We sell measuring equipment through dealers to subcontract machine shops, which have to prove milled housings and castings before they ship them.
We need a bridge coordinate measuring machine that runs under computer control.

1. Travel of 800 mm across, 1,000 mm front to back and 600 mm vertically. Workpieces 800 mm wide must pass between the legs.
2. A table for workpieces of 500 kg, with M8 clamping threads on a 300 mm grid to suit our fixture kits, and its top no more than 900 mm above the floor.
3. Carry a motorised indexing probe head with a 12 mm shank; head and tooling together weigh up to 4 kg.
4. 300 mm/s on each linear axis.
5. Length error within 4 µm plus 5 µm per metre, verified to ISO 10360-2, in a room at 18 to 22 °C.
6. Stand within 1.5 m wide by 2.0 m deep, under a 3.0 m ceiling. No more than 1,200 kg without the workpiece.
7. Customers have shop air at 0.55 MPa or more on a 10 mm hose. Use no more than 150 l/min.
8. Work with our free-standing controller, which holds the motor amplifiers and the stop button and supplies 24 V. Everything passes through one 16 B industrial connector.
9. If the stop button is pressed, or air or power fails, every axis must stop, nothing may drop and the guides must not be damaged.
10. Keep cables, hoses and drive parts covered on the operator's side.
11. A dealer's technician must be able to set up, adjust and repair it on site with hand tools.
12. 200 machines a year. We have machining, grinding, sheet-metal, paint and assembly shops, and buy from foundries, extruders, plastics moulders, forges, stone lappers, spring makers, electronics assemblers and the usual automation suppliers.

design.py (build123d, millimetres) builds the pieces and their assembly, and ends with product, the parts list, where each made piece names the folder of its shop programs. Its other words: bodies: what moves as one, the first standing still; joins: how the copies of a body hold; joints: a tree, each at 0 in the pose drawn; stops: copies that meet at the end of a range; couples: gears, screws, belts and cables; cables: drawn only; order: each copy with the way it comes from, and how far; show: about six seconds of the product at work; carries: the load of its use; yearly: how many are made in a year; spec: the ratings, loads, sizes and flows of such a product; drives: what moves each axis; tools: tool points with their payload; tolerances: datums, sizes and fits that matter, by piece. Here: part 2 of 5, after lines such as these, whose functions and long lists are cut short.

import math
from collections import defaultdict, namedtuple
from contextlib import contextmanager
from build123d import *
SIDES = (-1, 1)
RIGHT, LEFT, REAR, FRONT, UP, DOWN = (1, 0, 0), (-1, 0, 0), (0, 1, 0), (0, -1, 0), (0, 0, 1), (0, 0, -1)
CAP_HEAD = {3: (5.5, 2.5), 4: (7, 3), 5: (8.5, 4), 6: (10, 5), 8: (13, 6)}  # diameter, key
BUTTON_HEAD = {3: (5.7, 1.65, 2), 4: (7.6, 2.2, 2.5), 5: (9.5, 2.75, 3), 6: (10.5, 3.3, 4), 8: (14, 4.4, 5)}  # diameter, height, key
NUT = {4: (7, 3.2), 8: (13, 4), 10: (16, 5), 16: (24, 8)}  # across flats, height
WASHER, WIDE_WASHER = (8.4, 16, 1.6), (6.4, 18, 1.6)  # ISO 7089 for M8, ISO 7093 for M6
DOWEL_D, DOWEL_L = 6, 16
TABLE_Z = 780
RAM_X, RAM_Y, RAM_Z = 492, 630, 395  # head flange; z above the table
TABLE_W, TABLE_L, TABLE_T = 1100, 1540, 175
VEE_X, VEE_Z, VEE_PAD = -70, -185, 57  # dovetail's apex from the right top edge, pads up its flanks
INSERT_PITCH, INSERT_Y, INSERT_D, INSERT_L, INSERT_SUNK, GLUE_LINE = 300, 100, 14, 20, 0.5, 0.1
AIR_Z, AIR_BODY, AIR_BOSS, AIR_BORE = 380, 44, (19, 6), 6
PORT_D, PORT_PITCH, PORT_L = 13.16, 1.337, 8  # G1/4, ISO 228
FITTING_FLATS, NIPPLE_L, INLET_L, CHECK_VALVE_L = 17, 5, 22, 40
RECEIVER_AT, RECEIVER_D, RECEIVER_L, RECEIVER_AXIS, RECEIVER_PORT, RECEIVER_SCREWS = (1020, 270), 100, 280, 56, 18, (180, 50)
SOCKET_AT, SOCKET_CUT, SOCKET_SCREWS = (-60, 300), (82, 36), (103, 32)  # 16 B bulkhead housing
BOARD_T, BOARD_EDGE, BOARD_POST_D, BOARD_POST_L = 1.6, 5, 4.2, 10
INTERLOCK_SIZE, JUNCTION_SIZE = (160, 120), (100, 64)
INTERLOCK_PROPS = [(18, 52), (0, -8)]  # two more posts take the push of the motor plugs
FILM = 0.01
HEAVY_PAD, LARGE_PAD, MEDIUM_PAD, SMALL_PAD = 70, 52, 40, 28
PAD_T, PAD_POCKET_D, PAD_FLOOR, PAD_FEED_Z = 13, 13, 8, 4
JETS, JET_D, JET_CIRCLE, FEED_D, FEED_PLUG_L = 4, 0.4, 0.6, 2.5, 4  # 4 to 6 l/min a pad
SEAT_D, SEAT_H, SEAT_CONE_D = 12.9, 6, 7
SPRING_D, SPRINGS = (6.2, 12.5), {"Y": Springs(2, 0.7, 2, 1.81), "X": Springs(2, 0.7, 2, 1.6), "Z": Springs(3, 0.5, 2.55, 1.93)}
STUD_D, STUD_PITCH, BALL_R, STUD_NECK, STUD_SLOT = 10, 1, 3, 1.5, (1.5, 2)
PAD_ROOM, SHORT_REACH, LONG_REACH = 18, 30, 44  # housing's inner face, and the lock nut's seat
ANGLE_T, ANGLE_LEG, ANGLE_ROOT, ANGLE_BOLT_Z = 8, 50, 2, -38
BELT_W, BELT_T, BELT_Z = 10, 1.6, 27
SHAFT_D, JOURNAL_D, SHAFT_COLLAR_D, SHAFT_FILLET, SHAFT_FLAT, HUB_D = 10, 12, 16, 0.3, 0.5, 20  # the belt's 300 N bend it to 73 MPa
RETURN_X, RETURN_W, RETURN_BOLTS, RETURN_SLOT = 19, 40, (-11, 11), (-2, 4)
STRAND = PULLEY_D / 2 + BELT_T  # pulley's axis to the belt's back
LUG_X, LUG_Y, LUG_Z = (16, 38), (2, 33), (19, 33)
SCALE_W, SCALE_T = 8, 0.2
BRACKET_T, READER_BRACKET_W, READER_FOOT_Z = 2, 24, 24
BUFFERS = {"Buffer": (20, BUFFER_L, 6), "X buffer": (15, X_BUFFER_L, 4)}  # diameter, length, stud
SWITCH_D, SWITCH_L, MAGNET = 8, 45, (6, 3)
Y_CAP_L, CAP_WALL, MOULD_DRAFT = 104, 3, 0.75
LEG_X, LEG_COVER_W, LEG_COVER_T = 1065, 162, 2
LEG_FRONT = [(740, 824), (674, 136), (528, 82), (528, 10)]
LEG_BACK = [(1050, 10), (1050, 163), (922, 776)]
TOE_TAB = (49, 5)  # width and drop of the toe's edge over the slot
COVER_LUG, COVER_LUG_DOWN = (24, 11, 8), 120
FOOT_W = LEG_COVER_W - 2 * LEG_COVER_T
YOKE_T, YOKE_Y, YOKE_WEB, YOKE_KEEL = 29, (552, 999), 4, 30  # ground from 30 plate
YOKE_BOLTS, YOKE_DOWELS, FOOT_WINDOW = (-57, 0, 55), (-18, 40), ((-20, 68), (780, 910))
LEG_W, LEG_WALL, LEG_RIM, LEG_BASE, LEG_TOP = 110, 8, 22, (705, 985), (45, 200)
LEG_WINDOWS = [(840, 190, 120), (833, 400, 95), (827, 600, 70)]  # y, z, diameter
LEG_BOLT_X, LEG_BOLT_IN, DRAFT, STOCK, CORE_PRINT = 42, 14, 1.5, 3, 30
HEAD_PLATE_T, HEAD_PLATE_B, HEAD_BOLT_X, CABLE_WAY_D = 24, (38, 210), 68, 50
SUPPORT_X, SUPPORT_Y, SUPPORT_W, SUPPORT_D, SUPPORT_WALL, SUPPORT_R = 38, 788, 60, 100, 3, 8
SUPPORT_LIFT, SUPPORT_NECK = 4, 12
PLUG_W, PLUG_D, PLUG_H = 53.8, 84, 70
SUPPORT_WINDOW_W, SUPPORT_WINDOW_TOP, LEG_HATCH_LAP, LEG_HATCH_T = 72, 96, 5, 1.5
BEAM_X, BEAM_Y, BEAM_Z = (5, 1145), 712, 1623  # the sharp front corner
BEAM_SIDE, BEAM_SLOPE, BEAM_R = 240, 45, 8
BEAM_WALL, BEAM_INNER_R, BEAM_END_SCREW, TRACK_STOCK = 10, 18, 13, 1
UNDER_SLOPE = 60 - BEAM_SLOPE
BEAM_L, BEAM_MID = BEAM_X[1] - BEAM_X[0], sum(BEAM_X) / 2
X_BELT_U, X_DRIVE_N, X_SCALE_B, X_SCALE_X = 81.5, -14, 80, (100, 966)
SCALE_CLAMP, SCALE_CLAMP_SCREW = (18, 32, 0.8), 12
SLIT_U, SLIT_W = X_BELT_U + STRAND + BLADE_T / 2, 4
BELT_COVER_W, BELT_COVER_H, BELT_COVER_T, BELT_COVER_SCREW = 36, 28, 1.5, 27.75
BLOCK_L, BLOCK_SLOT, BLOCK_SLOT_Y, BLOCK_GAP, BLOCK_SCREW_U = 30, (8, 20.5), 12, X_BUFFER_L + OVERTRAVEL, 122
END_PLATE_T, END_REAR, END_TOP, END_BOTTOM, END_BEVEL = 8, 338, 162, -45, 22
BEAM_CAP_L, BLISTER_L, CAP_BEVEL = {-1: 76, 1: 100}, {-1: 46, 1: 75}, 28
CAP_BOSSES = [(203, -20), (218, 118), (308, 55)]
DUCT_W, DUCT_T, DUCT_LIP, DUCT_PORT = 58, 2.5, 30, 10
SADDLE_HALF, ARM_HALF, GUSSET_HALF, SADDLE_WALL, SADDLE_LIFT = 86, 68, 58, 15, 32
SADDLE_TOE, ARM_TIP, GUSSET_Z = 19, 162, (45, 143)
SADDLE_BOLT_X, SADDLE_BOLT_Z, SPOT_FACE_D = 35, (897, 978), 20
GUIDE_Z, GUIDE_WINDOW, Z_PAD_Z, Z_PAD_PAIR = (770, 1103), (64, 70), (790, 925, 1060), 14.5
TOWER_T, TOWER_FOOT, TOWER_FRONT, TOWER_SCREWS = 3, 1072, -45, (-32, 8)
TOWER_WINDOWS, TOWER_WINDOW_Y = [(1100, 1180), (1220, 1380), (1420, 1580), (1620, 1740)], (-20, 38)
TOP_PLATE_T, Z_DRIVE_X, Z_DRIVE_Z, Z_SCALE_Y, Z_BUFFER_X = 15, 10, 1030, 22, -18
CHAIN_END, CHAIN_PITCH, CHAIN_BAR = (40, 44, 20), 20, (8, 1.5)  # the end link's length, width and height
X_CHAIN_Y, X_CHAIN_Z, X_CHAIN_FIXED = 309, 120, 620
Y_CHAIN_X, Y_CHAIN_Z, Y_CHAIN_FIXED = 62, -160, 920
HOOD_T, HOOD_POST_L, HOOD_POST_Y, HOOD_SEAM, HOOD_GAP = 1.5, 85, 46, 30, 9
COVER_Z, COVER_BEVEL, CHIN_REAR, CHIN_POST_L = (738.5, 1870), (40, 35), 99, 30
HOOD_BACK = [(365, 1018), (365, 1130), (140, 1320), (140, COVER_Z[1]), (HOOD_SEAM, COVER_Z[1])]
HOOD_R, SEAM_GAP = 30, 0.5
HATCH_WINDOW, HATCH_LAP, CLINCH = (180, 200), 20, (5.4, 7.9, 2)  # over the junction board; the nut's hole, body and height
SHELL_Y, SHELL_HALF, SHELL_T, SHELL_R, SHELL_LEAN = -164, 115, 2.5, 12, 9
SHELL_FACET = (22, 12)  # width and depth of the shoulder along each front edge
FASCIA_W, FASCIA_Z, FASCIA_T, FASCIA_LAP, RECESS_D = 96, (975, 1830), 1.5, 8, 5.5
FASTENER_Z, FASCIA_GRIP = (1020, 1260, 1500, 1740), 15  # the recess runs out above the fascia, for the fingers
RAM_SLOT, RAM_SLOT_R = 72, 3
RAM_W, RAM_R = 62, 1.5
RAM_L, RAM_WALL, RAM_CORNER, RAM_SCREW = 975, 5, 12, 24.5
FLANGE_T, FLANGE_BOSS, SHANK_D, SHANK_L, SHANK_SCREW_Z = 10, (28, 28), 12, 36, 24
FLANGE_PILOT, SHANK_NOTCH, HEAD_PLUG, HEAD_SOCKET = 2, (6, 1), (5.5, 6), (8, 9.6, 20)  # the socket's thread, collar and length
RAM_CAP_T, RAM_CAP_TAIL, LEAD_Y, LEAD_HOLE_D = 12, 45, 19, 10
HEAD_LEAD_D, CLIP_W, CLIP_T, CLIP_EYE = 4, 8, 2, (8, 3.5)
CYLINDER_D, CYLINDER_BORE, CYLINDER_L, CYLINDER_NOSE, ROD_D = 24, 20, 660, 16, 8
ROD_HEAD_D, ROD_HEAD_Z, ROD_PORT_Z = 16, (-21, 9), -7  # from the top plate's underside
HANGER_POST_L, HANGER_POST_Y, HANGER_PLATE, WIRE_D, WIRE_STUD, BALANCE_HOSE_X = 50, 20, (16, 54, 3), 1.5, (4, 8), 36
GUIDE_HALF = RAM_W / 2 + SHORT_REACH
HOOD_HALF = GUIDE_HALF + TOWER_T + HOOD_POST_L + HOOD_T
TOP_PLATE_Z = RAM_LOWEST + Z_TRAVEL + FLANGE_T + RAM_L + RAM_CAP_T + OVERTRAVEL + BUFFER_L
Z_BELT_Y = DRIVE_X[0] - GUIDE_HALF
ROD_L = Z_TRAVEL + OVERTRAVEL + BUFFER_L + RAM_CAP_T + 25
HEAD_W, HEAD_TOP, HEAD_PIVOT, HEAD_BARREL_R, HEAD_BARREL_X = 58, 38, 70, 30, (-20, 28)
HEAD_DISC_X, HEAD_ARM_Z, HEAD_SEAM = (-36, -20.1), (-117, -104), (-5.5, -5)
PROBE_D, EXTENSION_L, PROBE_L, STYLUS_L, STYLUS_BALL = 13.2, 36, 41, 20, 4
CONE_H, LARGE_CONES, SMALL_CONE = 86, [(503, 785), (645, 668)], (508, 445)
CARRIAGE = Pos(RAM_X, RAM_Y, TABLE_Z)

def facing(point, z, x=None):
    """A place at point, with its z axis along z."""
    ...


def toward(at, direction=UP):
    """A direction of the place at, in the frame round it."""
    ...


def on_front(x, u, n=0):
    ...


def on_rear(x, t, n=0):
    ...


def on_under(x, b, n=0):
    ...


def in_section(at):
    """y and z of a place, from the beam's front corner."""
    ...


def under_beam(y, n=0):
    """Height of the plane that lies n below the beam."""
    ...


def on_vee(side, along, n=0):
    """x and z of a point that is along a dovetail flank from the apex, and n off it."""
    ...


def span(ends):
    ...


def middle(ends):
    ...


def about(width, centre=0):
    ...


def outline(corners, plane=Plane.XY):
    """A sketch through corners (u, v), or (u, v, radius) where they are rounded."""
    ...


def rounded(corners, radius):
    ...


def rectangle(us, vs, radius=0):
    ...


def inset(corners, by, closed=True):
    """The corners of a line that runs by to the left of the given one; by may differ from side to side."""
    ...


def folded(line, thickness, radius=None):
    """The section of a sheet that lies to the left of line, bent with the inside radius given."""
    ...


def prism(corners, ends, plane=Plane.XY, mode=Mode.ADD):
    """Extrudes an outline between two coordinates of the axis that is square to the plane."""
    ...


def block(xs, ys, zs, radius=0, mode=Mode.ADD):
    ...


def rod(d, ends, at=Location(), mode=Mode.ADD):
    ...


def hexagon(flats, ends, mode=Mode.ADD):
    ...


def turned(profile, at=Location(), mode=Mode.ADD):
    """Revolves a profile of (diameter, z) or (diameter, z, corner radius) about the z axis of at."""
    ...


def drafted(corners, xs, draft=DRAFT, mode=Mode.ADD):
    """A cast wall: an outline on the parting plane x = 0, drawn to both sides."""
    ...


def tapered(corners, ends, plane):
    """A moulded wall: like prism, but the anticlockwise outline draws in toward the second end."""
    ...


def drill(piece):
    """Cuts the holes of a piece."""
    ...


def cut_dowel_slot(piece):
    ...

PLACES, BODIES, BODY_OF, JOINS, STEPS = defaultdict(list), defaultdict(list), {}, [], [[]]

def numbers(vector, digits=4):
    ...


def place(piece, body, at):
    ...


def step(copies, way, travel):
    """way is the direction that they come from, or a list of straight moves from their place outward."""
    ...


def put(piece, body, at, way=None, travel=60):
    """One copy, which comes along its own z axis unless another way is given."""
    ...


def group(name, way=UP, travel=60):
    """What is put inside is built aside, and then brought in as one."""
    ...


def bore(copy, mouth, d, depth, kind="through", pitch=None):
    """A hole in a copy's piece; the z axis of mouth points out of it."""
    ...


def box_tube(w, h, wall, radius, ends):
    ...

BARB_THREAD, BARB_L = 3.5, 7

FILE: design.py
def make_scale_clamp():
    """It is thin enough for the reader to pass over it, between its screws."""
    length, width, thickness = SCALE_CLAMP
    with BuildPart() as part:
        block(about(length), about(width), (0, thickness), 3)
        block(about(length), about(SCALE_W + 0.4), (0, SCALE_T), mode=Mode.SUBTRACT)
        drill("Scale clamp")
    return part.part


BUFFER_STUD = 10


def make_buffer(piece):
    d, length, stud = BUFFERS[piece]
    with BuildPart() as part:
        turned([(0, -BUFFER_STUD), (stud, -BUFFER_STUD), (stud, 0), (d, 0), (d, length, 2), (0, length)])
    return part.part


def make_limit_switch():
    """The sensing face is at z = 0."""
    with BuildPart() as part:
        rod(SWITCH_D, (-SWITCH_L, 0))
    return part.part


def make_magnet():
    with BuildPart() as part:
        rod(MAGNET[0], (0, MAGNET[1]))
    return part.part


def make_cable_bush(d):
    with BuildPart() as part:
        turned([(d - 2, -BEAM_WALL), (d, -BEAM_WALL), (d, 0), (d + 4, 0), (d + 4, 1.5), (d - 2, 1.5, 1)])
    return part.part


def make_cable_clip():
    """The screw is at the origin, and the lead runs along y."""
    eye = facing((CLIP_EYE[0], 0, CLIP_EYE[1]), REAR)
    with BuildPart() as part:
        block((-4, CLIP_EYE[0]), about(CLIP_W), (0, CLIP_T))
        rod(2 * CLIP_EYE[1] - 0.2, about(CLIP_W), eye)
        rod(HEAD_LEAD_D, about(CLIP_W), eye, Mode.SUBTRACT)
        drill("Cable clip")
    return part.part


CHAIN_WALL, CHAIN_SCREWS = 3, (-10, 10)


def make_chain_end(piece="Chain end"):
    length, width, height = CHAIN_END
    with BuildPart() as part:
        prism([(-length / 2, 0), (length / 2, 0), (length / 2, height, 6), (-length / 2, height, 6)], about(width), Plane.XZ)
        block(about(length), about(width - 2 * CHAIN_WALL), (CHAIN_WALL, height), mode=Mode.SUBTRACT)
        drill(piece)
    return part.part


def make_chain(piece, run):
    """A cable chain's fixed end and the run that lies in the trough."""
    length, width, height = CHAIN_END
    links, inside = int(run / CHAIN_PITCH), width - 2 * CHAIN_WALL
    xs = (length / 2, length / 2 + links * CHAIN_PITCH)
    with BuildPart() as part:
        block(xs, about(width), (0, height))
        block(xs, about(inside), (CHAIN_BAR[1], height - CHAIN_BAR[1]), mode=Mode.SUBTRACT)
        with Locations([(xs[0] + k * CHAIN_PITCH, 0, height / 2) for k in range(links + 1)]):
            Box(CHAIN_PITCH - CHAIN_BAR[0], inside, height, mode=Mode.SUBTRACT)
            with Locations((0, 0, height / 2)):
                Box(3, width, height - 4, mode=Mode.SUBTRACT)
        add(make_chain_end(piece))
    return part.part


Y_CHAIN_LINE = [(-CHAIN_END[0] - 30, Y_CHAIN_Z - BRACKET_T), (0, Y_CHAIN_Z - BRACKET_T), (0, -100)]
X_CHAIN_LINE = [(BRACKET_T, 60), (BRACKET_T, X_CHAIN_Z), (-CHAIN_END[0] - 5, X_CHAIN_Z)]


def make_y_chain_bracket():
    """It hangs on the front of the rear yoke, and its shelf reaches out under the belt."""
    shelf = about(CHAIN_END[1], Y_CHAIN_X)
    with BuildPart() as part:
        prism(folded(Y_CHAIN_LINE, BRACKET_T), (YOKE_WEB + 4, shelf[1]), Plane.YZ)
        block((shelf[0] - 2, shelf[1] + 5), (-15, 5), (Y_CHAIN_Z - 5, 0), 2, Mode.SUBTRACT)
        drill("Y chain bracket")
    return part.part


def make_x_chain_bracket():
    """It lies on the saddle's right side, and its shelf reaches into the chain duct."""
    shelf, root = about(CHAIN_END[1], X_CHAIN_Y), 205
    with BuildPart() as part:
        prism(folded(X_CHAIN_LINE, BRACKET_T), (root, shelf[1]), Plane.XZ)
        prism(rectangle((root - 5, shelf[0]), (X_CHAIN_Z - 12, X_CHAIN_Z + 5), 2), (-60, 5), Plane.YZ, Mode.SUBTRACT)
        drill("X chain bracket")
    return part.part


# ---- Bridge


def make_yoke():
    """It reaches over the table, down its side and round the dovetail. The two hold the bridge's yaw."""
    left, right = about(FOOT_W, LEG_X - TABLE_W)
    inner, outer = (VEE_Z - n * math.sqrt(2) for n in (PAD_ROOM, LONG_REACH))
    keel, tip = VEE_Z - YOKE_KEEL, VEE_PAD + 16
    corners = [(left, LONG_REACH), (left, PAD_ROOM), (YOKE_WEB, PAD_ROOM, 11), (YOKE_WEB, inner + YOKE_WEB - VEE_X, 12),
               (VEE_X + VEE_Z - inner, VEE_Z, 12), (VEE_X - VEE_Z + inner, VEE_Z, 12), (*on_vee(-1, tip, PAD_ROOM), 3),
               (*on_vee(-1, tip, LONG_REACH), 3),
               (VEE_X - keel + outer, keel, 12), (VEE_X + keel - outer, keel, 12), (right, outer + right - VEE_X, 12), (right, LONG_REACH)]
    with BuildPart() as part:
        prism(corners, (0, YOKE_T), Plane.XZ)
        drill("Yoke")
    return part.part


FOOT_Y = (YOKE_Y[0] + YOKE_T, YOKE_Y[1])


def make_foot_plate():
    thickness = (0, LONG_REACH - PAD_ROOM)
    with BuildPart() as part:
        block(about(FOOT_W), (0, span(FOOT_Y)), thickness)
        block(FOOT_WINDOW[0], [y - FOOT_Y[0] for y in FOOT_WINDOW[1]], thickness, 12, Mode.SUBTRACT)
        drill("Foot plate")
    return part.part


LEG = Pos(LEG_X, middle(LEG_BASE), TABLE_Z + LONG_REACH)
LEG_OUTLINE = [(y - middle(LEG_BASE), 0) for y in LEG_BASE] + [tuple((LEG.inverse() * on_under(LEG_X, b, HEAD_PLATE_T)).position)[1:]
        for b in LEG_TOP[::-1]]


def leg_core(reach=10):
    """The hollow of the drive leg, which runs out by reach through both ends and the side windows."""
    with BuildPart() as part:
        drafted(rounded(inset(LEG_OUTLINE, (LEG_RIM, LEG_WALL) * 2), 8), about(LEG_W - 2 * LEG_WALL))
        fillet(part.edges().group_by(Axis.X)[0] + part.edges().group_by(Axis.X)[-1], 5)
        drafted(inset(LEG_OUTLINE, (-STOCK - reach, LEG_RIM + 4) * 2), about(LEG_W - 2 * LEG_RIM))
        for y, z, d in LEG_WINDOWS:
            ends = [(d - 4, side * (LEG_W / 2 + reach)) for side in SIDES]
            turned([(0, ends[0][1]), ends[0], (d, 0), ends[1], (0, ends[1][1])], facing((0, y - middle(LEG_BASE), z - LONG_REACH), RIGHT))
    return part.part


def leg_pattern():
    """The outside of the drive leg as cast, with stock on both ends."""
    with BuildPart() as part:
        drafted(inset(LEG_OUTLINE, (-STOCK - 1, 0) * 2), about(LEG_W))
        fillet([edge for edge in part.edges() if abs(edge.center().X) > LEG_W / 2 - 1 and edge.length > span(LEG_BASE) * 2], 8)
    return part.part


def make_drive_leg():
    with BuildPart() as part:
        add(leg_pattern())
        add(leg_core(), mode=Mode.SUBTRACT)
        prism(inset(LEG_OUTLINE, (0, -10) * 2), about(2 * LEG_W), Plane.YZ, Mode.INTERSECT)
        cut_dowel_slot("Drive leg")
        drill("Drive leg")
    return part.part


def make_head_plate():
    with BuildPart() as part:
        block(about(FOOT_W), about(span(HEAD_PLATE_B)), (0, HEAD_PLATE_T), 3)
        rod(CABLE_WAY_D, (0, HEAD_PLATE_T), mode=Mode.SUBTRACT)
        drill("Head plate")
    return part.part


def make_leg_cover_side(piece="Leg cover side"):
    with BuildPart() as part:
        prism(rounded(LEG_FRONT + LEG_BACK, LEG_COVER_T), (0, LEG_COVER_T), Plane.YZ)
        drill(piece)
    return part.part


def make_leg_cover_lid():
    return make_leg_cover_side("Leg cover lid")


def make_leg_cover_lug():
    with BuildPart() as part:
        block(about(COVER_LUG[0]), about(COVER_LUG[1]), (-COVER_LUG[2], 0), 1)
        drill("Leg cover lug")
    return part.part


TOE_Y, TOE_Z = LEG_FRONT[-1]
TOE_LINE = [*LEG_FRONT[:-1], (TOE_Y, TOE_Z - TOE_TAB[1])]


def make_leg_cover_front():
    with BuildPart() as part:
        prism(folded(TOE_LINE, LEG_COVER_T), about(FOOT_W), Plane.YZ)
        block((-FOOT_W / 2, FOOT_W / 2 - TOE_TAB[0]), (TOE_Y, TOE_Y + LEG_COVER_T), (0, TOE_Z), mode=Mode.SUBTRACT)
    return part.part


def make_leg_cover_back():
    with BuildPart() as part:
        prism(folded(LEG_BACK, LEG_COVER_T), about(FOOT_W), Plane.YZ)
    return part.part


SUPPORT_L = under_beam(SUPPORT_Y, SUPPORT_NECK) - TABLE_Z - SUPPORT_LIFT
SUPPORT_WINDOWS = [(-10, PAD_ROOM - SUPPORT_LIFT), (LONG_REACH - SUPPORT_LIFT, SUPPORT_WINDOW_TOP - SUPPORT_LIFT)]
SUPPORT_WINDOW_R = 6


def make_support_leg():
    """The pad slides out through the notch in its inner wall; spanner and offset screwdriver reach the stud through the window."""
    with BuildPart() as part:
        box_tube(SUPPORT_W, SUPPORT_D, SUPPORT_WALL, SUPPORT_R, (0, SUPPORT_L + SUPPORT_D))
        split(bisect_by=Plane(Pos(0, 0, SUPPORT_L) * Rot(-UNDER_SLOPE, 0, 0)), keep=Keep.BOTTOM)
        for ends in SUPPORT_WINDOWS:
            prism(rectangle(about(SUPPORT_WINDOW_W), ends, SUPPORT_WINDOW_R), (0, SUPPORT_W), Plane.YZ, Mode.SUBTRACT)
        drill("Support leg")
    return part.part


def make_leg_hatch():
    with BuildPart() as part:
        block(about(SUPPORT_WINDOW_W + 2 * LEG_HATCH_LAP), (SUPPORT_LIFT, SUPPORT_WINDOW_TOP + LEG_HATCH_LAP), (0, LEG_HATCH_T), 3)
        drill("Leg hatch")
    return part.part


def make_support_head():
    front, rear = about(PLUG_D)
    with BuildPart() as part:
        prism([(y, under_beam(SUPPORT_Y + y, n) - under_beam(SUPPORT_Y)) for y, n in ((front, PLUG_H), (rear, PLUG_H), (rear, 0), (front, 0))],
              about(PLUG_W), Plane.YZ)
        chamfer(part.edges().filter_by(Axis.X), 1)
        drill("Support head")
    return part.part


def make_support_shoe():
    with BuildPart() as part:
        block(about(PLUG_W), about(PLUG_D), (0, LONG_REACH - PAD_ROOM), 4)
        drill("Support shoe")
    return part.part


BEAM_CORNERS = [(0, 0), in_section(on_under(0, BEAM_SIDE)), in_section(on_front(0, BEAM_SIDE))]


def beam_extrusion(stock=0):
    with BuildPart() as part:
        prism(rounded(BEAM_CORNERS, BEAM_R), (0, BEAM_L), Plane.YZ)
        for face in (on_front, on_rear, on_under) * bool(stock):  # raised lands, which are milled to the tracks
            land = rectangle(about(BEAM_SIDE - 2 * BEAM_R * math.sqrt(3), BEAM_SIDE / 2), (-stock, stock))
            prism([in_section(face(0, u, n)) for u, n, _ in land], (0, BEAM_L), Plane.YZ)
        prism(rounded(inset(BEAM_CORNERS, BEAM_WALL), BEAM_INNER_R), (0, BEAM_L), Plane.YZ, Mode.SUBTRACT)
    return part.part


def make_beam():
    with BuildPart() as part:
        add(beam_extrusion())
        cut_dowel_slot("Beam")
        drill("Beam")
    return part.part


END_OUTLINE = [(0, 0), in_section(on_under(0, BEAM_SIDE - 10)), (END_REAR, END_BOTTOM), (END_REAR, END_TOP - END_BEVEL),
               (END_REAR - END_BEVEL, END_TOP), (END_TOP / math.tan(math.radians(BEAM_SLOPE)), END_TOP)]
END_WINDOW, END_WINDOW_D = in_section(on_front(0, 135, -105)), 60


def make_beam_end_plate():
    with BuildPart() as part:
        prism(rounded(END_OUTLINE, BEAM_R), (0, END_PLATE_T), Plane.YZ)
        rod(END_WINDOW_D, (0, END_PLATE_T), facing((0, *END_WINDOW), RIGHT), Mode.SUBTRACT)
        drill("Beam end plate")
    return part.part


CAP_FLOOR, CAP_WELL_D = 3, (11, 13.5)


def beam_cap_form(side, wall=0):
    """A beam cap as a solid, less wall all round. It is open toward -x, and has a blister over the pulley and three screw wells."""
    length, top, bottom = BEAM_CAP_L[side], END_TOP + CAP_WALL, END_OUTLINE[1][1] - CAP_WALL
    end = [(-20, bottom - 10), (length - CAP_BEVEL - 10, bottom - 10), (length, bottom + CAP_BEVEL),
           (length, top - CAP_BEVEL), (length - CAP_BEVEL - 10, top + 10), (-20, top + 10)]
    crown, fall = BELT_COVER_H + 1, (BLISTER_L[side] + 10) * math.tan(math.radians(MOULD_DRAFT))
    with BuildPart() as blister:
        tapered(rounded(inset(rectangle(about(2 * BELT_COVER_W + SLIT_W + 2, SLIT_U), (-20, crown + 20)), wall), 4), (0, length), Plane.YZ)
        side_view = [(-10, -10), (BLISTER_L[side] + 4, -10), (BLISTER_L[side], crown - fall), (-10, crown)]
        prism(rounded(inset(side_view, wall), 5 - wall), (0, BEAM_SIDE), Plane.XZ, Mode.INTERSECT)
    with BuildPart() as part:
        tapered(rounded(inset(END_OUTLINE, wall - CAP_WALL), BEAM_R + CAP_WALL - wall), (0, length), Plane.YZ)
        prism(rounded(inset(end, wall), 10 - wall), (-20, END_REAR + 20), Plane.XZ, Mode.INTERSECT)
        add(Rot(BEAM_SLOPE, 0, 0) * blister.part)
        floor, (narrow, wide) = END_PLATE_T + CAP_FLOOR * (not wall), (d + 2 * wall for d in CAP_WELL_D)
        for boss in CAP_BOSSES:
            turned([(0, floor), (narrow, floor), (wide, length), (0, length)], facing((0, *boss), RIGHT), Mode.SUBTRACT)
    return part.part


def beam_cap_hollow(side):
    return beam_cap_form(side, CAP_WALL - 0.3)  # play round the end plate


def beam_cap(side):
    with BuildPart() as part:
        add(beam_cap_form(side))
        add(beam_cap_hollow(side), mode=Mode.SUBTRACT)
    return part.part


def make_right_beam_cap():
    with BuildPart() as part:
        add(beam_cap(1))
        drill("Right beam cap")
    return part.part


def make_left_beam_cap():
    with BuildPart() as part:
        mirror(beam_cap(-1), Plane.YZ)
        drill("Left beam cap")
    return part.part


DUCT_FRONT = END_REAR - DUCT_W
DUCT_LINE = [(DUCT_FRONT, END_BOTTOM + DUCT_LIP), (DUCT_FRONT, END_BOTTOM), *END_OUTLINE[2:5], (DUCT_FRONT, END_TOP)]
DUCT_PORTS = [(DUCT_FRONT + DUCT_T - DUCT_PORT / 2, END_BOTTOM + DUCT_LIP), (END_REAR - DUCT_PORT / 2 - 1, 30), (DUCT_FRONT, END_TOP - DUCT_PORT / 2)]


def make_chain_duct():
    with BuildPart() as part:
        prism(folded(DUCT_LINE, DUCT_T), (0, BEAM_L), Plane.YZ)
        for y, z in DUCT_PORTS:
            prism(rectangle(about(DUCT_PORT, y), about(DUCT_PORT, z), 1), (0, BEAM_L), Plane.YZ)
        drill("Chain duct")
    return part.part


def make_belt_cover():
    edge = SLIT_W / 2 + BELT_COVER_W
    with BuildPart() as part:
        prism(folded([(edge, 0.3), (edge, BELT_COVER_H), (SLIT_W / 2, BELT_COVER_H)], BELT_COVER_T, 1), about(BEAM_L - 1), Plane.YZ)
        drill("Belt cover")
    return part.part


def make_switch_block():
    """It bridges both strands of the X belt, and carries a buffer, a limit switch and the belt covers."""
    width = SLIT_W + 2 * (BELT_COVER_W - BELT_COVER_T - 1)
    with BuildPart() as part:
        block(about(BLOCK_L), about(width, SLIT_U - X_BELT_U), (0, BELT_COVER_H - BELT_COVER_T))
        for side in SIDES:
            block(about(BLOCK_L), about(BLOCK_SLOT[0], side * BLOCK_SLOT_Y), (0, BLOCK_SLOT[1]), mode=Mode.SUBTRACT)
        drill("Switch block")
    return part.part


# ---- Carriage

SADDLE_FACE = RAM_Y + GUIDE_HALF - BEAM_Y
ARM_RELIEF = [(100, -120), (300, -120), (300, X_CHAIN_Z), (170, X_CHAIN_Z), (100, 0)]


def saddle_casting():
    """The saddle as cast, with stock on its front and its right side."""
    hook = [on_under(0, ARM_TIP, PAD_ROOM - 1), on_under(0, BEAM_SIDE - 4, PAD_ROOM - 1), on_rear(0, BEAM_SIDE - 4, PAD_ROOM - 1),
            on_rear(0, -5, PAD_ROOM - 1), on_front(0, BEAM_SIDE - 5, SADDLE_LIFT), on_front(0, SADDLE_TOE, SADDLE_LIFT)]
    low, high = GUSSET_Z
    face, inside, clear = SADDLE_FACE - STOCK - 1, (SADDLE_LIFT + SADDLE_WALL / 2) * math.sqrt(2), (SADDLE_LIFT + SADDLE_WALL + 2) * math.sqrt(2)
    back, roof = SADDLE_FACE + SADDLE_WALL, high - SADDLE_WALL
    with BuildPart() as gusset:
        drafted([(face, low, 3), (low - inside, low), (high - inside, high), (face, high, 3)], about(2 * GUSSET_HALF))
        drafted(rounded([(back, back + clear), (roof - clear, roof), (back, roof)], 8), about(2 * GUSSET_HALF + 2), -DRAFT, Mode.SUBTRACT)
    with BuildPart() as part:
        drafted(folded([in_section(at) for at in hook[::-1]], SADDLE_WALL, 10), (-SADDLE_HALF, SADDLE_HALF + STOCK), 1)
        for x in (-ARM_HALF, ARM_HALF + STOCK):  # the arm is narrower, to clear the drive leg
            out = math.copysign(30, x)
            prism([(x, 200, 10), (x, 300), (x + out, 300), (x + out, 170)], (40, 250), mode=Mode.SUBTRACT)
            block(sorted((x, x + out)), (100, 300), (-120, 40), mode=Mode.SUBTRACT)
        add(gusset.part)
    return part.part


def make_saddle():
    with BuildPart() as part:
        add(saddle_casting())
        block(about(2 * SADDLE_HALF + 10, -5), (SADDLE_FACE, 300), (-120, 250), mode=Mode.INTERSECT)
        prism(ARM_RELIEF, (ARM_HALF, SADDLE_HALF), Plane.YZ, Mode.SUBTRACT)
        drill("Saddle")
    return part.part


GUIDE_WINDOW_Z = [middle(Z_PAD_Z[:2]) - GUIDE_Z[0], middle(Z_PAD_Z[1:]) - GUIDE_Z[0]]


def make_ram_guide():
    with BuildPart() as part:
        block(about(2 * GUIDE_HALF), about(2 * GUIDE_HALF), (0, span(GUIDE_Z)), 4)
        block(about(RAM_W + 2 * PAD_ROOM), about(RAM_W + 2 * PAD_ROOM), (0, span(GUIDE_Z)), 4, Mode.SUBTRACT)
        prism(rectangle(about(GUIDE_WINDOW[0]), about(GUIDE_WINDOW[1], GUIDE_WINDOW_Z[0]), 12), about(2 * GUIDE_HALF), Plane.YZ, Mode.SUBTRACT)
        cut_dowel_slot("Ram guide")
        drill("Ram guide")
    return part.part


TOWER_HALF = GUIDE_HALF + TOWER_T
TOWER_LINE = [(TOWER_HALF, TOWER_FRONT), (TOWER_HALF, TOWER_HALF), (-TOWER_HALF, TOWER_HALF), (-TOWER_HALF, TOWER_FRONT)]


def make_tower():
    with BuildPart() as part:
        prism(folded(TOWER_LINE, TOWER_T), (0, TOP_PLATE_Z + TOP_PLATE_T - TOWER_FOOT))
        for ends in TOWER_WINDOWS:
            prism(rectangle(TOWER_WINDOW_Y, [z - TOWER_FOOT for z in ends], 4), about(2 * TOWER_HALF), Plane.YZ, Mode.SUBTRACT)
        drill("Tower")
    return part.part


def make_top_plate():
    nose, left = Z_BELT_Y - RETURN_W / 2, Z_DRIVE_X - ANGLE_LEG
    corners = [(GUIDE_HALF, -GUIDE_HALF, 4), (GUIDE_HALF, GUIDE_HALF, 4), (-GUIDE_HALF, GUIDE_HALF, 4), (-GUIDE_HALF, -GUIDE_HALF, 12),
               (left, nose, 4), (0, nose, 4), (0, -GUIDE_HALF, 11)]
    with BuildPart() as part:
        prism(corners, (0, TOP_PLATE_T))
        drill("Top plate")
    return part.part


def make_hanger_plate():
    with BuildPart() as part:
        block(about(HANGER_PLATE[0]), about(HANGER_PLATE[1]), (0, HANGER_PLATE[2]), 3)
        drill("Hanger plate")
    return part.part


RECESS_Z = (FASCIA_Z[0], FASCIA_Z[1] + FASCIA_LAP + FASCIA_GRIP)


def shell_form(wall=0, past=0):
    """The front shell as a solid, less wall all round; it ends just short of the seam with the hood, or runs on by past."""
    depth, (bottom, top) = HOOD_SEAM - SHELL_Y, COVER_Z
    rear, grow = HOOD_SEAM + 60, (depth + 60) / depth
    half, lean = SHELL_HALF + (HOOD_HALF - SHELL_HALF) * grow, SHELL_LEAN * (grow - 1)
    shoulder = (SHELL_HALF + (HOOD_HALF - SHELL_HALF) * SHELL_FACET[1] / depth, SHELL_Y + SHELL_FACET[1])
    flank = [(SHELL_HALF - SHELL_FACET[0], SHELL_Y), shoulder, (half, rear)]
    plan = flank + [(-x, y) for x, y in flank[::-1]]
    side = [(SHELL_Y, top - SHELL_LEAN), (SHELL_Y, bottom + SHELL_LEAN), (rear, bottom - lean), (rear, top + lean)]
    with BuildPart() as part:
        prism(inset(plan, wall), (bottom - 20, top + 20))
        prism(inset(side, wall), about(4 * HOOD_HALF), Plane.YZ, Mode.INTERSECT)
        fillet([edge for edge in part.edges() if edge.center().Y < HOOD_SEAM], SHELL_R - wall)
        for s in SIDES:  # the lower corners are bevelled, less and less toward the front
            a, b = Vector(s * HOOD_HALF, HOOD_SEAM, bottom + COVER_BEVEL[1]), Vector(s * (HOOD_HALF - COVER_BEVEL[0]), HOOD_SEAM, bottom)
            normal = (b - a).cross(Vector(s * SHELL_HALF, SHELL_Y, bottom + SHELL_LEAN + 8) - a) * s
            split(bisect_by=Plane(a, z_dir=normal).offset(wall))
        for y, shrink in ((SHELL_Y - 1, -1), (SHELL_Y + RECESS_D + wall, RECESS_D + wall)):
            edge = FASCIA_LAP + shrink - wall * math.sqrt(2)
            with BuildSketch(Plane.XZ.offset(-y)), Locations((0, middle(RECESS_Z))):
                RectangleRounded(FASCIA_W - 2 * edge, span(RECESS_Z) - 2 * edge, 22 - edge)
        loft(mode=Mode.SUBTRACT)
        split(bisect_by=Plane.XZ.offset(SEAM_GAP - HOOD_SEAM - past))
    return part.part


def make_front_shell():
    with BuildPart() as part:
        add(shell_form())
        add(shell_form(SHELL_T, 5), mode=Mode.SUBTRACT)
        block(about(RAM_SLOT), (-RAM_SLOT / 2, RAM_SLOT), about(40, COVER_Z[0]), RAM_SLOT_R, Mode.SUBTRACT)
        drill("Front shell")
    return part.part


def make_fascia():
    with BuildPart() as part:
        prism(rectangle(about(FASCIA_W), (0, span(FASCIA_Z)), 2), (-FASCIA_T, 0), Plane.XZ)
    return part.part

def make_hood_side():
    """Its lower edge follows the beam and the belt cover."""
    at = lambda place: tuple((CARRIAGE.inverse() * place).position)[1:]
    cover, skirt, low = about(SLIT_W + 2 * (BELT_COVER_W + HOOD_GAP), SLIT_U), HOOD_BACK[0][1], COVER_Z[0] + COVER_BEVEL[1]
    top = at(on_front(0, cover[1], HOOD_GAP))
    corners = [(HOOD_SEAM, low), (CHIN_REAR, low, 3), (CHIN_REAR, under_beam(RAM_Y + CHIN_REAR, HOOD_GAP) - TABLE_Z, 3),
               (*at(on_front(0, -HOOD_GAP * math.sqrt(3), HOOD_GAP)), BEAM_R + HOOD_GAP),
               *rounded([at(on_front(0, u, n)) for u, n in ((cover[0], HOOD_GAP), (cover[0], BELT_COVER_H + HOOD_GAP),
                       (cover[1], BELT_COVER_H + HOOD_GAP))], 4),
               (*top, 4), (top[0] + skirt - top[1], skirt, 12), HOOD_BACK[0],
               (*HOOD_BACK[1], HOOD_R + HOOD_T), (*HOOD_BACK[2], HOOD_R), (*HOOD_BACK[3], HOOD_R + HOOD_T), HOOD_BACK[4]]
    with BuildPart() as part:
        prism(corners, about(HOOD_T), Plane.YZ)
        drill("Hood side")
    return part.part


HATCH_SLOPE = Vector(0, *HOOD_BACK[1]) - Vector(0, *HOOD_BACK[2])
HATCH = facing(Vector(0, *HOOD_BACK[2]) + HATCH_SLOPE / 2, tuple(Vector(RIGHT).cross(HATCH_SLOPE).normalized()))


def make_hood_back():
    with BuildPart() as part:
        prism(folded(HOOD_BACK, HOOD_T, HOOD_R), about(2 * (HOOD_HALF - HOOD_T)), Plane.YZ)
        extrude(outline(rectangle(*map(about, HATCH_WINDOW), 12), Plane(HATCH)), 2 * HOOD_T, both=True, mode=Mode.SUBTRACT)
        drill("Hood back")
    return part.part


def make_hood_hatch():
    with BuildPart() as part:
        block(*(about(size + 2 * HATCH_LAP) for size in HATCH_WINDOW), (0, HOOD_T), 10)
        drill("Hood hatch")
    return part.part


def make_clinch_nut():
    with BuildPart() as part:
        turned([(4, -0.9), (CLINCH[0], -0.9), (CLINCH[0], 0), (CLINCH[1], 0), CLINCH[1:], (4, CLINCH[2])])
    return part.part


def make_fascia_fastener():
    with BuildPart() as part:
        block(about(25), about(25), (0, RECESS_D + GLUE_LINE))
    return part.part


CHIN_FLAT, CHIN_WING = HOOD_HALF - COVER_BEVEL[0], 0.95
CHIN_LINE = [(-CHIN_FLAT - CHIN_WING * COVER_BEVEL[0], CHIN_WING * COVER_BEVEL[1]), (-CHIN_FLAT, 0), (CHIN_FLAT, 0),
             (CHIN_FLAT + CHIN_WING * COVER_BEVEL[0], CHIN_WING * COVER_BEVEL[1])]


def make_chin():
    with BuildPart() as part:
        prism(folded(CHIN_LINE, HOOD_T), (HOOD_SEAM + SEAM_GAP, CHIN_REAR), Plane.XZ)
        block(about(RAM_SLOT), about(RAM_SLOT), (0, HOOD_T), RAM_SLOT_R, Mode.SUBTRACT)
        drill("Chin")
    return part.part


POST_THREAD, POST_STUD = 6, 12


def make_cover_post(length):
    """Steel hexagon spacer, male and female."""
    with BuildPart() as part:
        hexagon(10, (0, length))
        rod(POST_THREAD, (-POST_STUD, 0))
        drill(f"Cover post {length}")
    return part.part


# ---- Ram


def ram_extrusion(stock=0):
    with BuildPart() as part:
        with BuildSketch():
            RectangleRounded(RAM_W, RAM_W, RAM_R)
            for turn in (0, 90):
                Rectangle(RAM_W + 2 * stock, RAM_W - 2 * RAM_R, rotation=turn)
            with BuildSketch(mode=Mode.SUBTRACT) as hollow:
                Rectangle(RAM_W - 2 * RAM_WALL, RAM_W - 2 * RAM_WALL)
                chamfer(hollow.vertices(), RAM_CORNER)
        extrude(amount=RAM_L)
    return part.part


def make_ram():
    with BuildPart() as part:
        add(ram_extrusion())
        drill("Ram")
    return part.part


def make_ram_cap():
    half, nose, edge = RAM_W / 2, Z_BELT_Y + STRAND + LUG_Y[0] + 0.5, Z_DRIVE_X + BELT_Z - LUG_Z[0]
    corners = [(-half, nose, 4), (edge, nose, 2), (edge, -half - 13, 12), (half, -half, 2), (half, half, 2),
               (half - 14, RAM_CAP_TAIL, 2), (14 - half, RAM_CAP_TAIL, 2), (-half, half, 2)]
    with BuildPart() as part:
        prism(corners, (0, RAM_CAP_T))
        drill("Ram cap")
    return part.part


def make_head_flange():
    with BuildPart() as part:
        block(about(RAM_W), about(RAM_W), (0, FLANGE_T), RAM_R)
        rod(RAM_W - 2 * RAM_WALL - 0.4, (FLANGE_T, FLANGE_T + FLANGE_PILOT))  # pilot in the ram
        rod(FLANGE_BOSS[0], (FLANGE_T, FLANGE_T + FLANGE_BOSS[1]))
        drill("Head flange")
    return part.part


def make_head_socket():
    thread, collar, length = HEAD_SOCKET
    with BuildPart() as part:
        rod(thread, (0, length))
        rod(collar, (FLANGE_T + FLANGE_PILOT, length))
        rod(HEAD_PLUG[0] + 0.1, (0, HEAD_PLUG[1] + 0.5), mode=Mode.SUBTRACT)
    return part.part


def make_cylinder_barrel():
    with BuildPart() as part:
        rod(CYLINDER_D, (-CYLINDER_L, 0))
        rod(CYLINDER_NOSE, (0, RAM_CAP_T))
        rod(CYLINDER_BORE, (10 - CYLINDER_L, -15), mode=Mode.SUBTRACT)
        rod(ROD_D + 0.1, (-15, RAM_CAP_T), mode=Mode.SUBTRACT)
        rod(4, (-CYLINDER_L, 10 - CYLINDER_L), mode=Mode.SUBTRACT)  # vent
    return part.part


ROD_THREAD = (ROD_HEAD_Z[0], ROD_HEAD_Z[0] + ROD_D)


def make_cylinder_rod():
    """Air comes down the hollow rod, and leaves it just above the piston."""
    with BuildPart() as part:
        rod(ROD_D, (-ROD_L, ROD_THREAD[1]))
        rod(CYLINDER_BORE - 0.1, (-ROD_L - 15, -ROD_L))
        rod(2.5, (2 - ROD_L, ROD_THREAD[1]), mode=Mode.SUBTRACT)
        rod(2, about(ROD_D + 1), facing((0, 0, 4 - ROD_L), RIGHT), Mode.SUBTRACT)
    return part.part


ROD_HEAD_PROFILE = [(ROD_HEAD_D - 1, ROD_HEAD_Z[0]), (ROD_HEAD_D, ROD_HEAD_Z[0] + 0.5), (ROD_HEAD_D, ROD_HEAD_Z[1] - 0.5), (ROD_HEAD_D - 1, ROD_HEAD_Z[1])]


def make_rod_head():
    """It leads the air into the rod, and hangs the rod on the wire."""
    with BuildPart() as part:
        turned([(0, ROD_HEAD_Z[0]), *ROD_HEAD_PROFILE, (0, ROD_HEAD_Z[1])])
        drill("Rod head")
    return part.part


HANGER_Z = TOP_PLATE_T + HANGER_POST_L
WIRE_THREADS = [(ROD_HEAD_Z[1] - WIRE_STUD[1], ROD_HEAD_Z[1]), (HANGER_Z - 5, HANGER_Z + HANGER_PLATE[2] + 6)]


def make_balance_wire():
    """It lets the rod follow the ram: 1 mm of offset pushes the ram aside with 2.5 N."""
    (d, sleeve), (low, high) = WIRE_STUD, WIRE_THREADS
    with BuildPart() as part:
        rod(d, (low[0], low[1] + sleeve))
        rod(WIRE_D, (low[1], high[0]))
        rod(d, (high[0] - sleeve, high[1]))
    return part.part


# ---- Probe head

B_SPINDLE = [(0, -12), (30, -12), (30, -18), (16, -18), (16, -HEAD_TOP - 1), (0, -HEAD_TOP - 1)]
A_SPINDLE = [(0, 8), (26, 8), (26, 2), (14, 2), (14, HEAD_DISC_X[1] - 1), (0, HEAD_DISC_X[1] - 1)]
A_AXIS = facing((0, 0, -HEAD_PIVOT), RIGHT)


def spindle_room(profile):
    return [(d and d + 0.08, z + (0.04 if k < 2 else -0.04)) for k, (d, z) in enumerate(profile)]


def make_head_body():
    with BuildPart() as part:
        block(about(HEAD_W), about(HEAD_W), (-HEAD_TOP, 0), 8)
        chamfer(part.edges().group_by(Axis.Z)[0], 1)
        block(about(HEAD_W), about(HEAD_W), HEAD_SEAM, mode=Mode.SUBTRACT)
        block(about(HEAD_W - 1), about(HEAD_W - 1), HEAD_SEAM, 7.5)
        rod(SHANK_D - 0.02, (0, SHANK_L))
        chamfer(part.edges().sort_by(Axis.Z)[-1], 1)
        # the set screw stands in this notch: its flat clocks the head, and its end keeps the head from dropping
        block((SHANK_D / 2 - SHANK_NOTCH[1], SHANK_D), about(SHANK_D), about(SHANK_NOTCH[0], SHANK_SCREW_Z), mode=Mode.SUBTRACT)
        rod(HEAD_PLUG[0], (0, HEAD_PLUG[1]), Pos(0, LEAD_Y, 0))
        rod(7, (0, 0.8), facing((0, -HEAD_W / 2, -15), FRONT))  # probe lamp
        turned(spindle_room(B_SPINDLE), mode=Mode.SUBTRACT)
    return part.part


def make_head_b_rotor():
    top = -HEAD_TOP - 0.1
    with BuildPart() as part:
        rod(2 * HEAD_BARREL_R, HEAD_BARREL_X, A_AXIS)
        fillet(part.edges().group_by(Axis.X)[-1], 8)
        block((HEAD_BARREL_X[0], HEAD_BARREL_X[1] + 0.5), about(HEAD_W - 2), (-HEAD_PIVOT, top), 8)
        turned(B_SPINDLE)
        turned(spindle_room(A_SPINDLE), A_AXIS, Mode.SUBTRACT)
    return part.part


def make_head_a_rotor():
    (outer, inner), (low, high) = HEAD_DISC_X, HEAD_ARM_Z
    arm = [(outer + 4, -HEAD_PIVOT), (outer + 4, high + 4, 8), (inner, low, 6), (11, low, 2), (11, high, 2), (inner, high), (inner, -HEAD_PIVOT)]
    with BuildPart() as part:
        turned([(0, outer), (2 * HEAD_BARREL_R - 4, outer, 4), (2 * HEAD_BARREL_R + 3, outer + 6, 4), (2 * HEAD_BARREL_R + 3, inner),
                (0, inner)], A_AXIS)
        prism(arm, about(22), Plane.XZ)
        turned(A_SPINDLE, A_AXIS)
        drill("Head A rotor")
    return part.part


PROBE_STUD = 5


def make_probe_extension():
    with BuildPart() as part:
        turned([(0, PROBE_STUD), (8, PROBE_STUD), (8, 0), (PROBE_D, 0), (PROBE_D, 1 - EXTENSION_L), (PROBE_D - 2, -EXTENSION_L), (0, -EXTENSION_L)])
        drill("Probe extension")
    return part.part


def make_probe():
    seam = -PROBE_L / 2  # where the module is held by its magnet
    with BuildPart() as part:
        turned([(0, PROBE_STUD), (8, PROBE_STUD), (8, 0), (PROBE_D - 2, 0), (PROBE_D, -1), (PROBE_D, seam + 0.5), (PROBE_D - 1, seam),
                (PROBE_D, seam - 0.5), (PROBE_D, 4 - PROBE_L), (6, -PROBE_L), (0, -PROBE_L)])
        drill("Probe")
    return part.part


def make_stylus():
    with BuildPart() as part:
        turned([(0, 3), (2, 3), (2, 0), (3, 0), (3, -3), (1.5, -6), (1.5, -STYLUS_L), (0, -STYLUS_L)])
        with Locations((0, 0, -STYLUS_L)):
            Sphere(STYLUS_BALL / 2)
    return part.part


# ---- Air unit and electrics. A module's back is at z = 0; air passes along x, and y is up


def air_module(piece):
    block(about(AIR_BODY), about(AIR_BODY), (0, AIR_BODY), 4)
    rod(AIR_BOSS[0], about(AIR_BODY + 2 * AIR_BOSS[1]), facing((0, 0, AIR_BODY / 2), RIGHT))
    rod(AIR_BORE, about(AIR_BODY + 2 * AIR_BOSS[1]), facing((0, 0, AIR_BODY / 2), RIGHT), Mode.SUBTRACT)
    drill(piece)


def make_air_filter():
    with BuildPart() as part:
        air_module("Air filter")
        turned([(0, 0), (38, 0), (38, 85, 12), (10, 85), (10, 100), (0, 100)], facing((0, -AIR_BODY / 2, AIR_BODY / 2), FRONT))
    return part.part


def make_air_regulator():
    with BuildPart() as part:
        air_module("Air regulator")
        turned([(0, 0), (28, 0), (28, 15), (34, 15), (32, 48, 4), (0, 48)], facing((0, AIR_BODY / 2, AIR_BODY / 2), REAR))
        turned([(0, 0), (12, 0), (12, 6), (42, 6), (42, 26), (38, 26), (38, 24), (0, 24)], Pos(0, 0, AIR_BODY))  # gauge
    return part.part


def make_pressure_switch():
    with BuildPart() as part:
        air_module("Pressure switch")
        block(about(26), (AIR_BODY / 2, AIR_BODY + 10), about(26, AIR_BODY / 2))
        rod(10, (0, 6), facing((0, -AIR_BODY / 2, AIR_BODY / 2), FRONT))  # branch outlet
    return part.part


def make_air_valve():
    with BuildPart() as part:
        air_module("Air valve")
        rod(30, (0, AIR_BODY / 2 + 10), facing((0, AIR_BODY / 2, AIR_BODY / 2), REAR))  # coil
    return part.part


def make_air_fitting(length, d=FITTING_FLATS - 1):
    """A G1/4 thread and a hexagon, and beyond them a push-in body or a second thread."""
    with BuildPart() as part:
        rod(PORT_D, (-PORT_L, 0))
        hexagon(FITTING_FLATS, (0, NIPPLE_L))
        rod(d, (NIPPLE_L, length))
        rod(AIR_BORE, (-PORT_L, length), mode=Mode.SUBTRACT)
    return part.part


def make_air_receiver():
    axis, wall = facing((0, 0, RECEIVER_AXIS), RIGHT), 1.5
    vessel = lambda d, ends: [(0, ends[0]), (d, ends[0], d / 4), (d, ends[1], d / 4), (0, ends[1])]
    with BuildPart() as part:
        turned(vessel(RECEIVER_D, about(RECEIVER_L)), axis)
        rod(FITTING_FLATS - 1, about(RECEIVER_L + 2 * RECEIVER_PORT), axis)
        for x in about(RECEIVER_SCREWS[0]):
            block(about(20, x), about(RECEIVER_SCREWS[1] + 20), (0, RECEIVER_AXIS / 2))
        turned(vessel(RECEIVER_D - 2 * wall, about(RECEIVER_L - 2 * wall)), axis, Mode.SUBTRACT)
        rod(AIR_BORE, about(RECEIVER_L + 2 * RECEIVER_PORT), axis, Mode.SUBTRACT)
        drill("Air receiver")
    return part.part


BALANCE_BODY = 34


def make_balance_regulator():
    """Its two ports are in its back, and look into the beam."""
    with BuildPart() as part:
        block(about(BALANCE_BODY), about(END_WINDOW_D + 26), (0, 4), 4)
        block(about(BALANCE_BODY), about(BALANCE_BODY), (4, 36), 3)
        turned([(0, 36), (16, 36), (16, 44), (26, 44), (24, 62, 3), (0, 62)])
        turned([(0, 0), (10, 0), (10, 5), (26, 5), (26, 17), (23, 17), (23, 16), (0, 16)], facing((-BALANCE_BODY / 2, 0, 20), LEFT))  # gauge
        for side in SIDES:
            rod(9, (-6, 0), Pos(0, side * 8, 0))
        drill("Balance regulator")
    return part.part


def make_socket():
    with BuildPart() as part:
        block(about(SOCKET_SCREWS[0] + 11), about(SOCKET_SCREWS[1] + 12), (0, 5), 4)
        block(about(SOCKET_CUT[0] + 8), about(SOCKET_CUT[1] + 6), (5, 28), 4)
        block(about(SOCKET_CUT[0]), about(SOCKET_CUT[1]), (14, 28), 2, Mode.SUBTRACT)
        block(about(SOCKET_CUT[0] - 2), about(SOCKET_CUT[1] - 2), (-14, 0), 3)
        drill("Controller socket")
    return part.part


def board_holes(size):
    corners = [(a * (size[0] / 2 - BOARD_EDGE), b * (size[1] / 2 - BOARD_EDGE)) for a in SIDES for b in SIDES]
    return corners + INTERLOCK_PROPS * (size == INTERLOCK_SIZE)


def make_board(size):
    with BuildPart() as part:
        with BuildSketch():
            Rectangle(*size)
            with Locations(board_holes(size)):
                Circle(1.6, mode=Mode.SUBTRACT)
        extrude(amount=BOARD_T)
    return part.part


def make_interlock_board():
    return make_board(INTERLOCK_SIZE)


def make_junction_board():
    return make_board(JUNCTION_SIZE)


# ---- Workpiece


def make_cone_stand(d):
    with BuildPart() as part:
        turned([(0, 0), (d, 0), (d, 8), (0.45 * d, 0.75 * CONE_H), (0.3 * d, 0.75 * CONE_H), (0.3 * d, CONE_H), (0, CONE_H)])
    return part.part


def make_workpiece():
    """A cast gear housing, with its snout toward the front"""
    xs, ys, height = (-18, 160), (210, 360), 84
    snout = facing((4, -15, 36), (0.17, 1, 0), UP)
    with BuildPart() as part:
        block(xs, ys, (0, height), 22)
        for x in (xs[0] + 6, middle(xs), xs[1] - 6):
            for y in (ys[0] + 2, ys[1] - 2):
                rod(24, (6, height + 4), Pos(x, y, 0))
                rod(9, (height - 20, height + 4), Pos(x, y, 0), Mode.SUBTRACT)
        turned([(0, 0), (66, 0), (66, 28), (52, 32), (56, 150), (70, 235), (0, 235)], snout)
        rod(18, (0, 12))
        block((xs[0] + 16, xs[1] - 16), (ys[0] + 16, ys[1] - 16), (8, height + 4), 14, Mode.SUBTRACT)
        turned([(0, 0), (48, 0), (48, 18), (28, 18), (28, 260), (0, 260)], snout, Mode.SUBTRACT)
    return part.part


# ---- Standard parts


def make_cap_screw(d, length):
    head, key = CAP_HEAD[d]
    with BuildPart() as part:
        turned([(0, -length), (0.8 * d, -length), (d, 0.1 * d - length), (d, 0), (head, 0), (head, 0.9 * d), (head - 0.2 * d, d), (0, d)])
        hexagon(key, (0.45 * d, d), Mode.SUBTRACT)
    return part.part


def make_button_screw(d, length):
    head, height, key = BUTTON_HEAD[d]
    with BuildPart() as part:
        turned([(0, -length), (0.8 * d, -length), (d, 0.1 * d - length), (d, 0), (head, 0), (head, 0.2 * height), (0.8 * head, 0.7 * height),
                (0.45 * head, height), (0, height)])
        hexagon(key, (0.35 * height, height), Mode.SUBTRACT)
    return part.part


def make_set_screw(d, length):
    with BuildPart() as part:
        turned([(0, -length), (0.76 * d, -length), (d, 0.12 * d - length), (d, 0), (0, 0)])
        hexagon(d / 2, (-2, 0), Mode.SUBTRACT)
    return part.part


def make_nut(d):
    flats, height = NUT[d]
    with BuildPart() as part:
        hexagon(flats, (0, height))
        rod(d, (0, height), mode=Mode.SUBTRACT)
    return part.part


def make_washer(size=WASHER):
    with BuildPart() as part:
        turned(rectangle(size[:2], (0, size[2])))
    return part.part


def make_dowel():
    with BuildPart() as part:
        rod(DOWEL_D, (0, DOWEL_L))
        chamfer(part.edges().filter_by(GeomType.CIRCLE), 0.6)
    return part.part


def make_board_post():
    with BuildPart() as part:
        turned(rectangle((3, BOARD_POST_D), (0, BOARD_POST_L)))
    return part.part


# ---- Units that every axis has

JOINTS, COUPLES, MOTORS, BELT_CENTRES, BARBS = [], [], {}, {}, defaultdict(list)


def air_bearing(axis, d, holder, track, reach, way, sprung=False, cast=False):
    """A pad on the track (z out of it, x toward the barb) is slid in from way; its stud is then set and locked."""
    ball = air_pad(axis, d, BODY_OF[holder], track, way, sprung)
    if cast:
        bore(holder, track * Pos(0, 0, reach + 4), SPOT_FACE_D, 4, "flat")
    pad_stud(holder, track, reach, ball, SADDLE_WALL if cast else reach - PAD_ROOM)


def air_pad(axis, d, body, track, way, sprung=False):
    """Gives the height at which the stud's ball lies in the seat."""
    at, radius, seat = track * Pos(0, 0, FILM), d / 2, PAD_FLOOR + SPRINGS[axis].fitted * sprung
    port = at * facing((radius, 0, PAD_FEED_Z), RIGHT)
    BARBS[axis].append(port * Pos(0, 0, BARB_L))
    with group(f"{axis} pad {len(BARBS[axis])}", way, 180 if axis == "Z" else 2 * d):
        pad = put(f"Air pad {d}", body, at)
        # two drillings cross under the seat, and each feeds two jets; the larger pads are drilled from both sides
        count, depth = (JETS, radius) if d > MEDIUM_PAD else (JETS // 2, radius * (1 + JET_CIRCLE) + 1)
        mouths = [at * Rot(0, 0, 360 * k / JETS) * facing((radius, 0, PAD_FEED_Z), RIGHT) for k in range(count)]
        for mouth in mouths:
            bore(pad, mouth, FEED_D, depth, "blind")
            bore(pad, mouth, 3, BARB_THREAD + 1, "tap")
        for k in range(JETS):
            bore(pad, at * Rot(0, 0, 360 * k / JETS) * facing((JET_CIRCLE * radius, 0, 0), DOWN), JET_D, PAD_FEED_Z - 0.5, "blind")
        for mouth in mouths[1:]:
            put(f"Set screw M3x{FEED_PLUG_L}", body, mouth, travel=10)  # a plug: it jams in the thread's run-out, and is sealed like the barb
        put("Barb", body, port, travel=10)
        if sprung:
            put(f"{axis} disc springs", body, at * Pos(0, 0, PAD_FLOOR), travel=10)
        put("Ball seat", body, at * Pos(0, 0, seat), travel=10)
    return FILM + seat + SEAT_H - SEAT_CONE_D / 2 + BALL_R * math.sqrt(2)


def pad_stud(holder, track, reach, ball, wall):
    bore(holder, track * Pos(0, 0, reach), STUD_D, wall, "tap through", STUD_PITCH)
    put("Long stud" if reach == LONG_REACH else "Short stud", BODY_OF[holder], track * Pos(0, 0, ball), travel=reach - 10)
    put("Stud nut", BODY_OF[holder], track * Pos(0, 0, reach), travel=15)


def bearing(number, inner_body, outer_body, at, way):
    rings = [place(f"Bearing {number} inner ring", inner_body, at), place(f"Bearing {number} outer ring", outer_body, at)]
    step(rings, way, 35)
    return rings


def set_screw(hub, at, z, shaft_d, hub_d):
    """An M3 set screw in a hub, on the flat of its shaft."""
    bore(hub, at * facing((hub_d / 2, 0, z), RIGHT), 3, (hub_d - shaft_d) / 2, "tap through")
    put("Set screw M3x5", BODY_OF[hub], at * facing((shaft_d / 2 - SHAFT_FLAT + 5, 0, z), RIGHT), travel=10)


def hinge(name, on, at, **more):
    JOINTS.append({"name": name, "type": "hinge", "on": on, "moves": name, "at": numbers(at.position), "axis": numbers(toward(at), 6), **more})
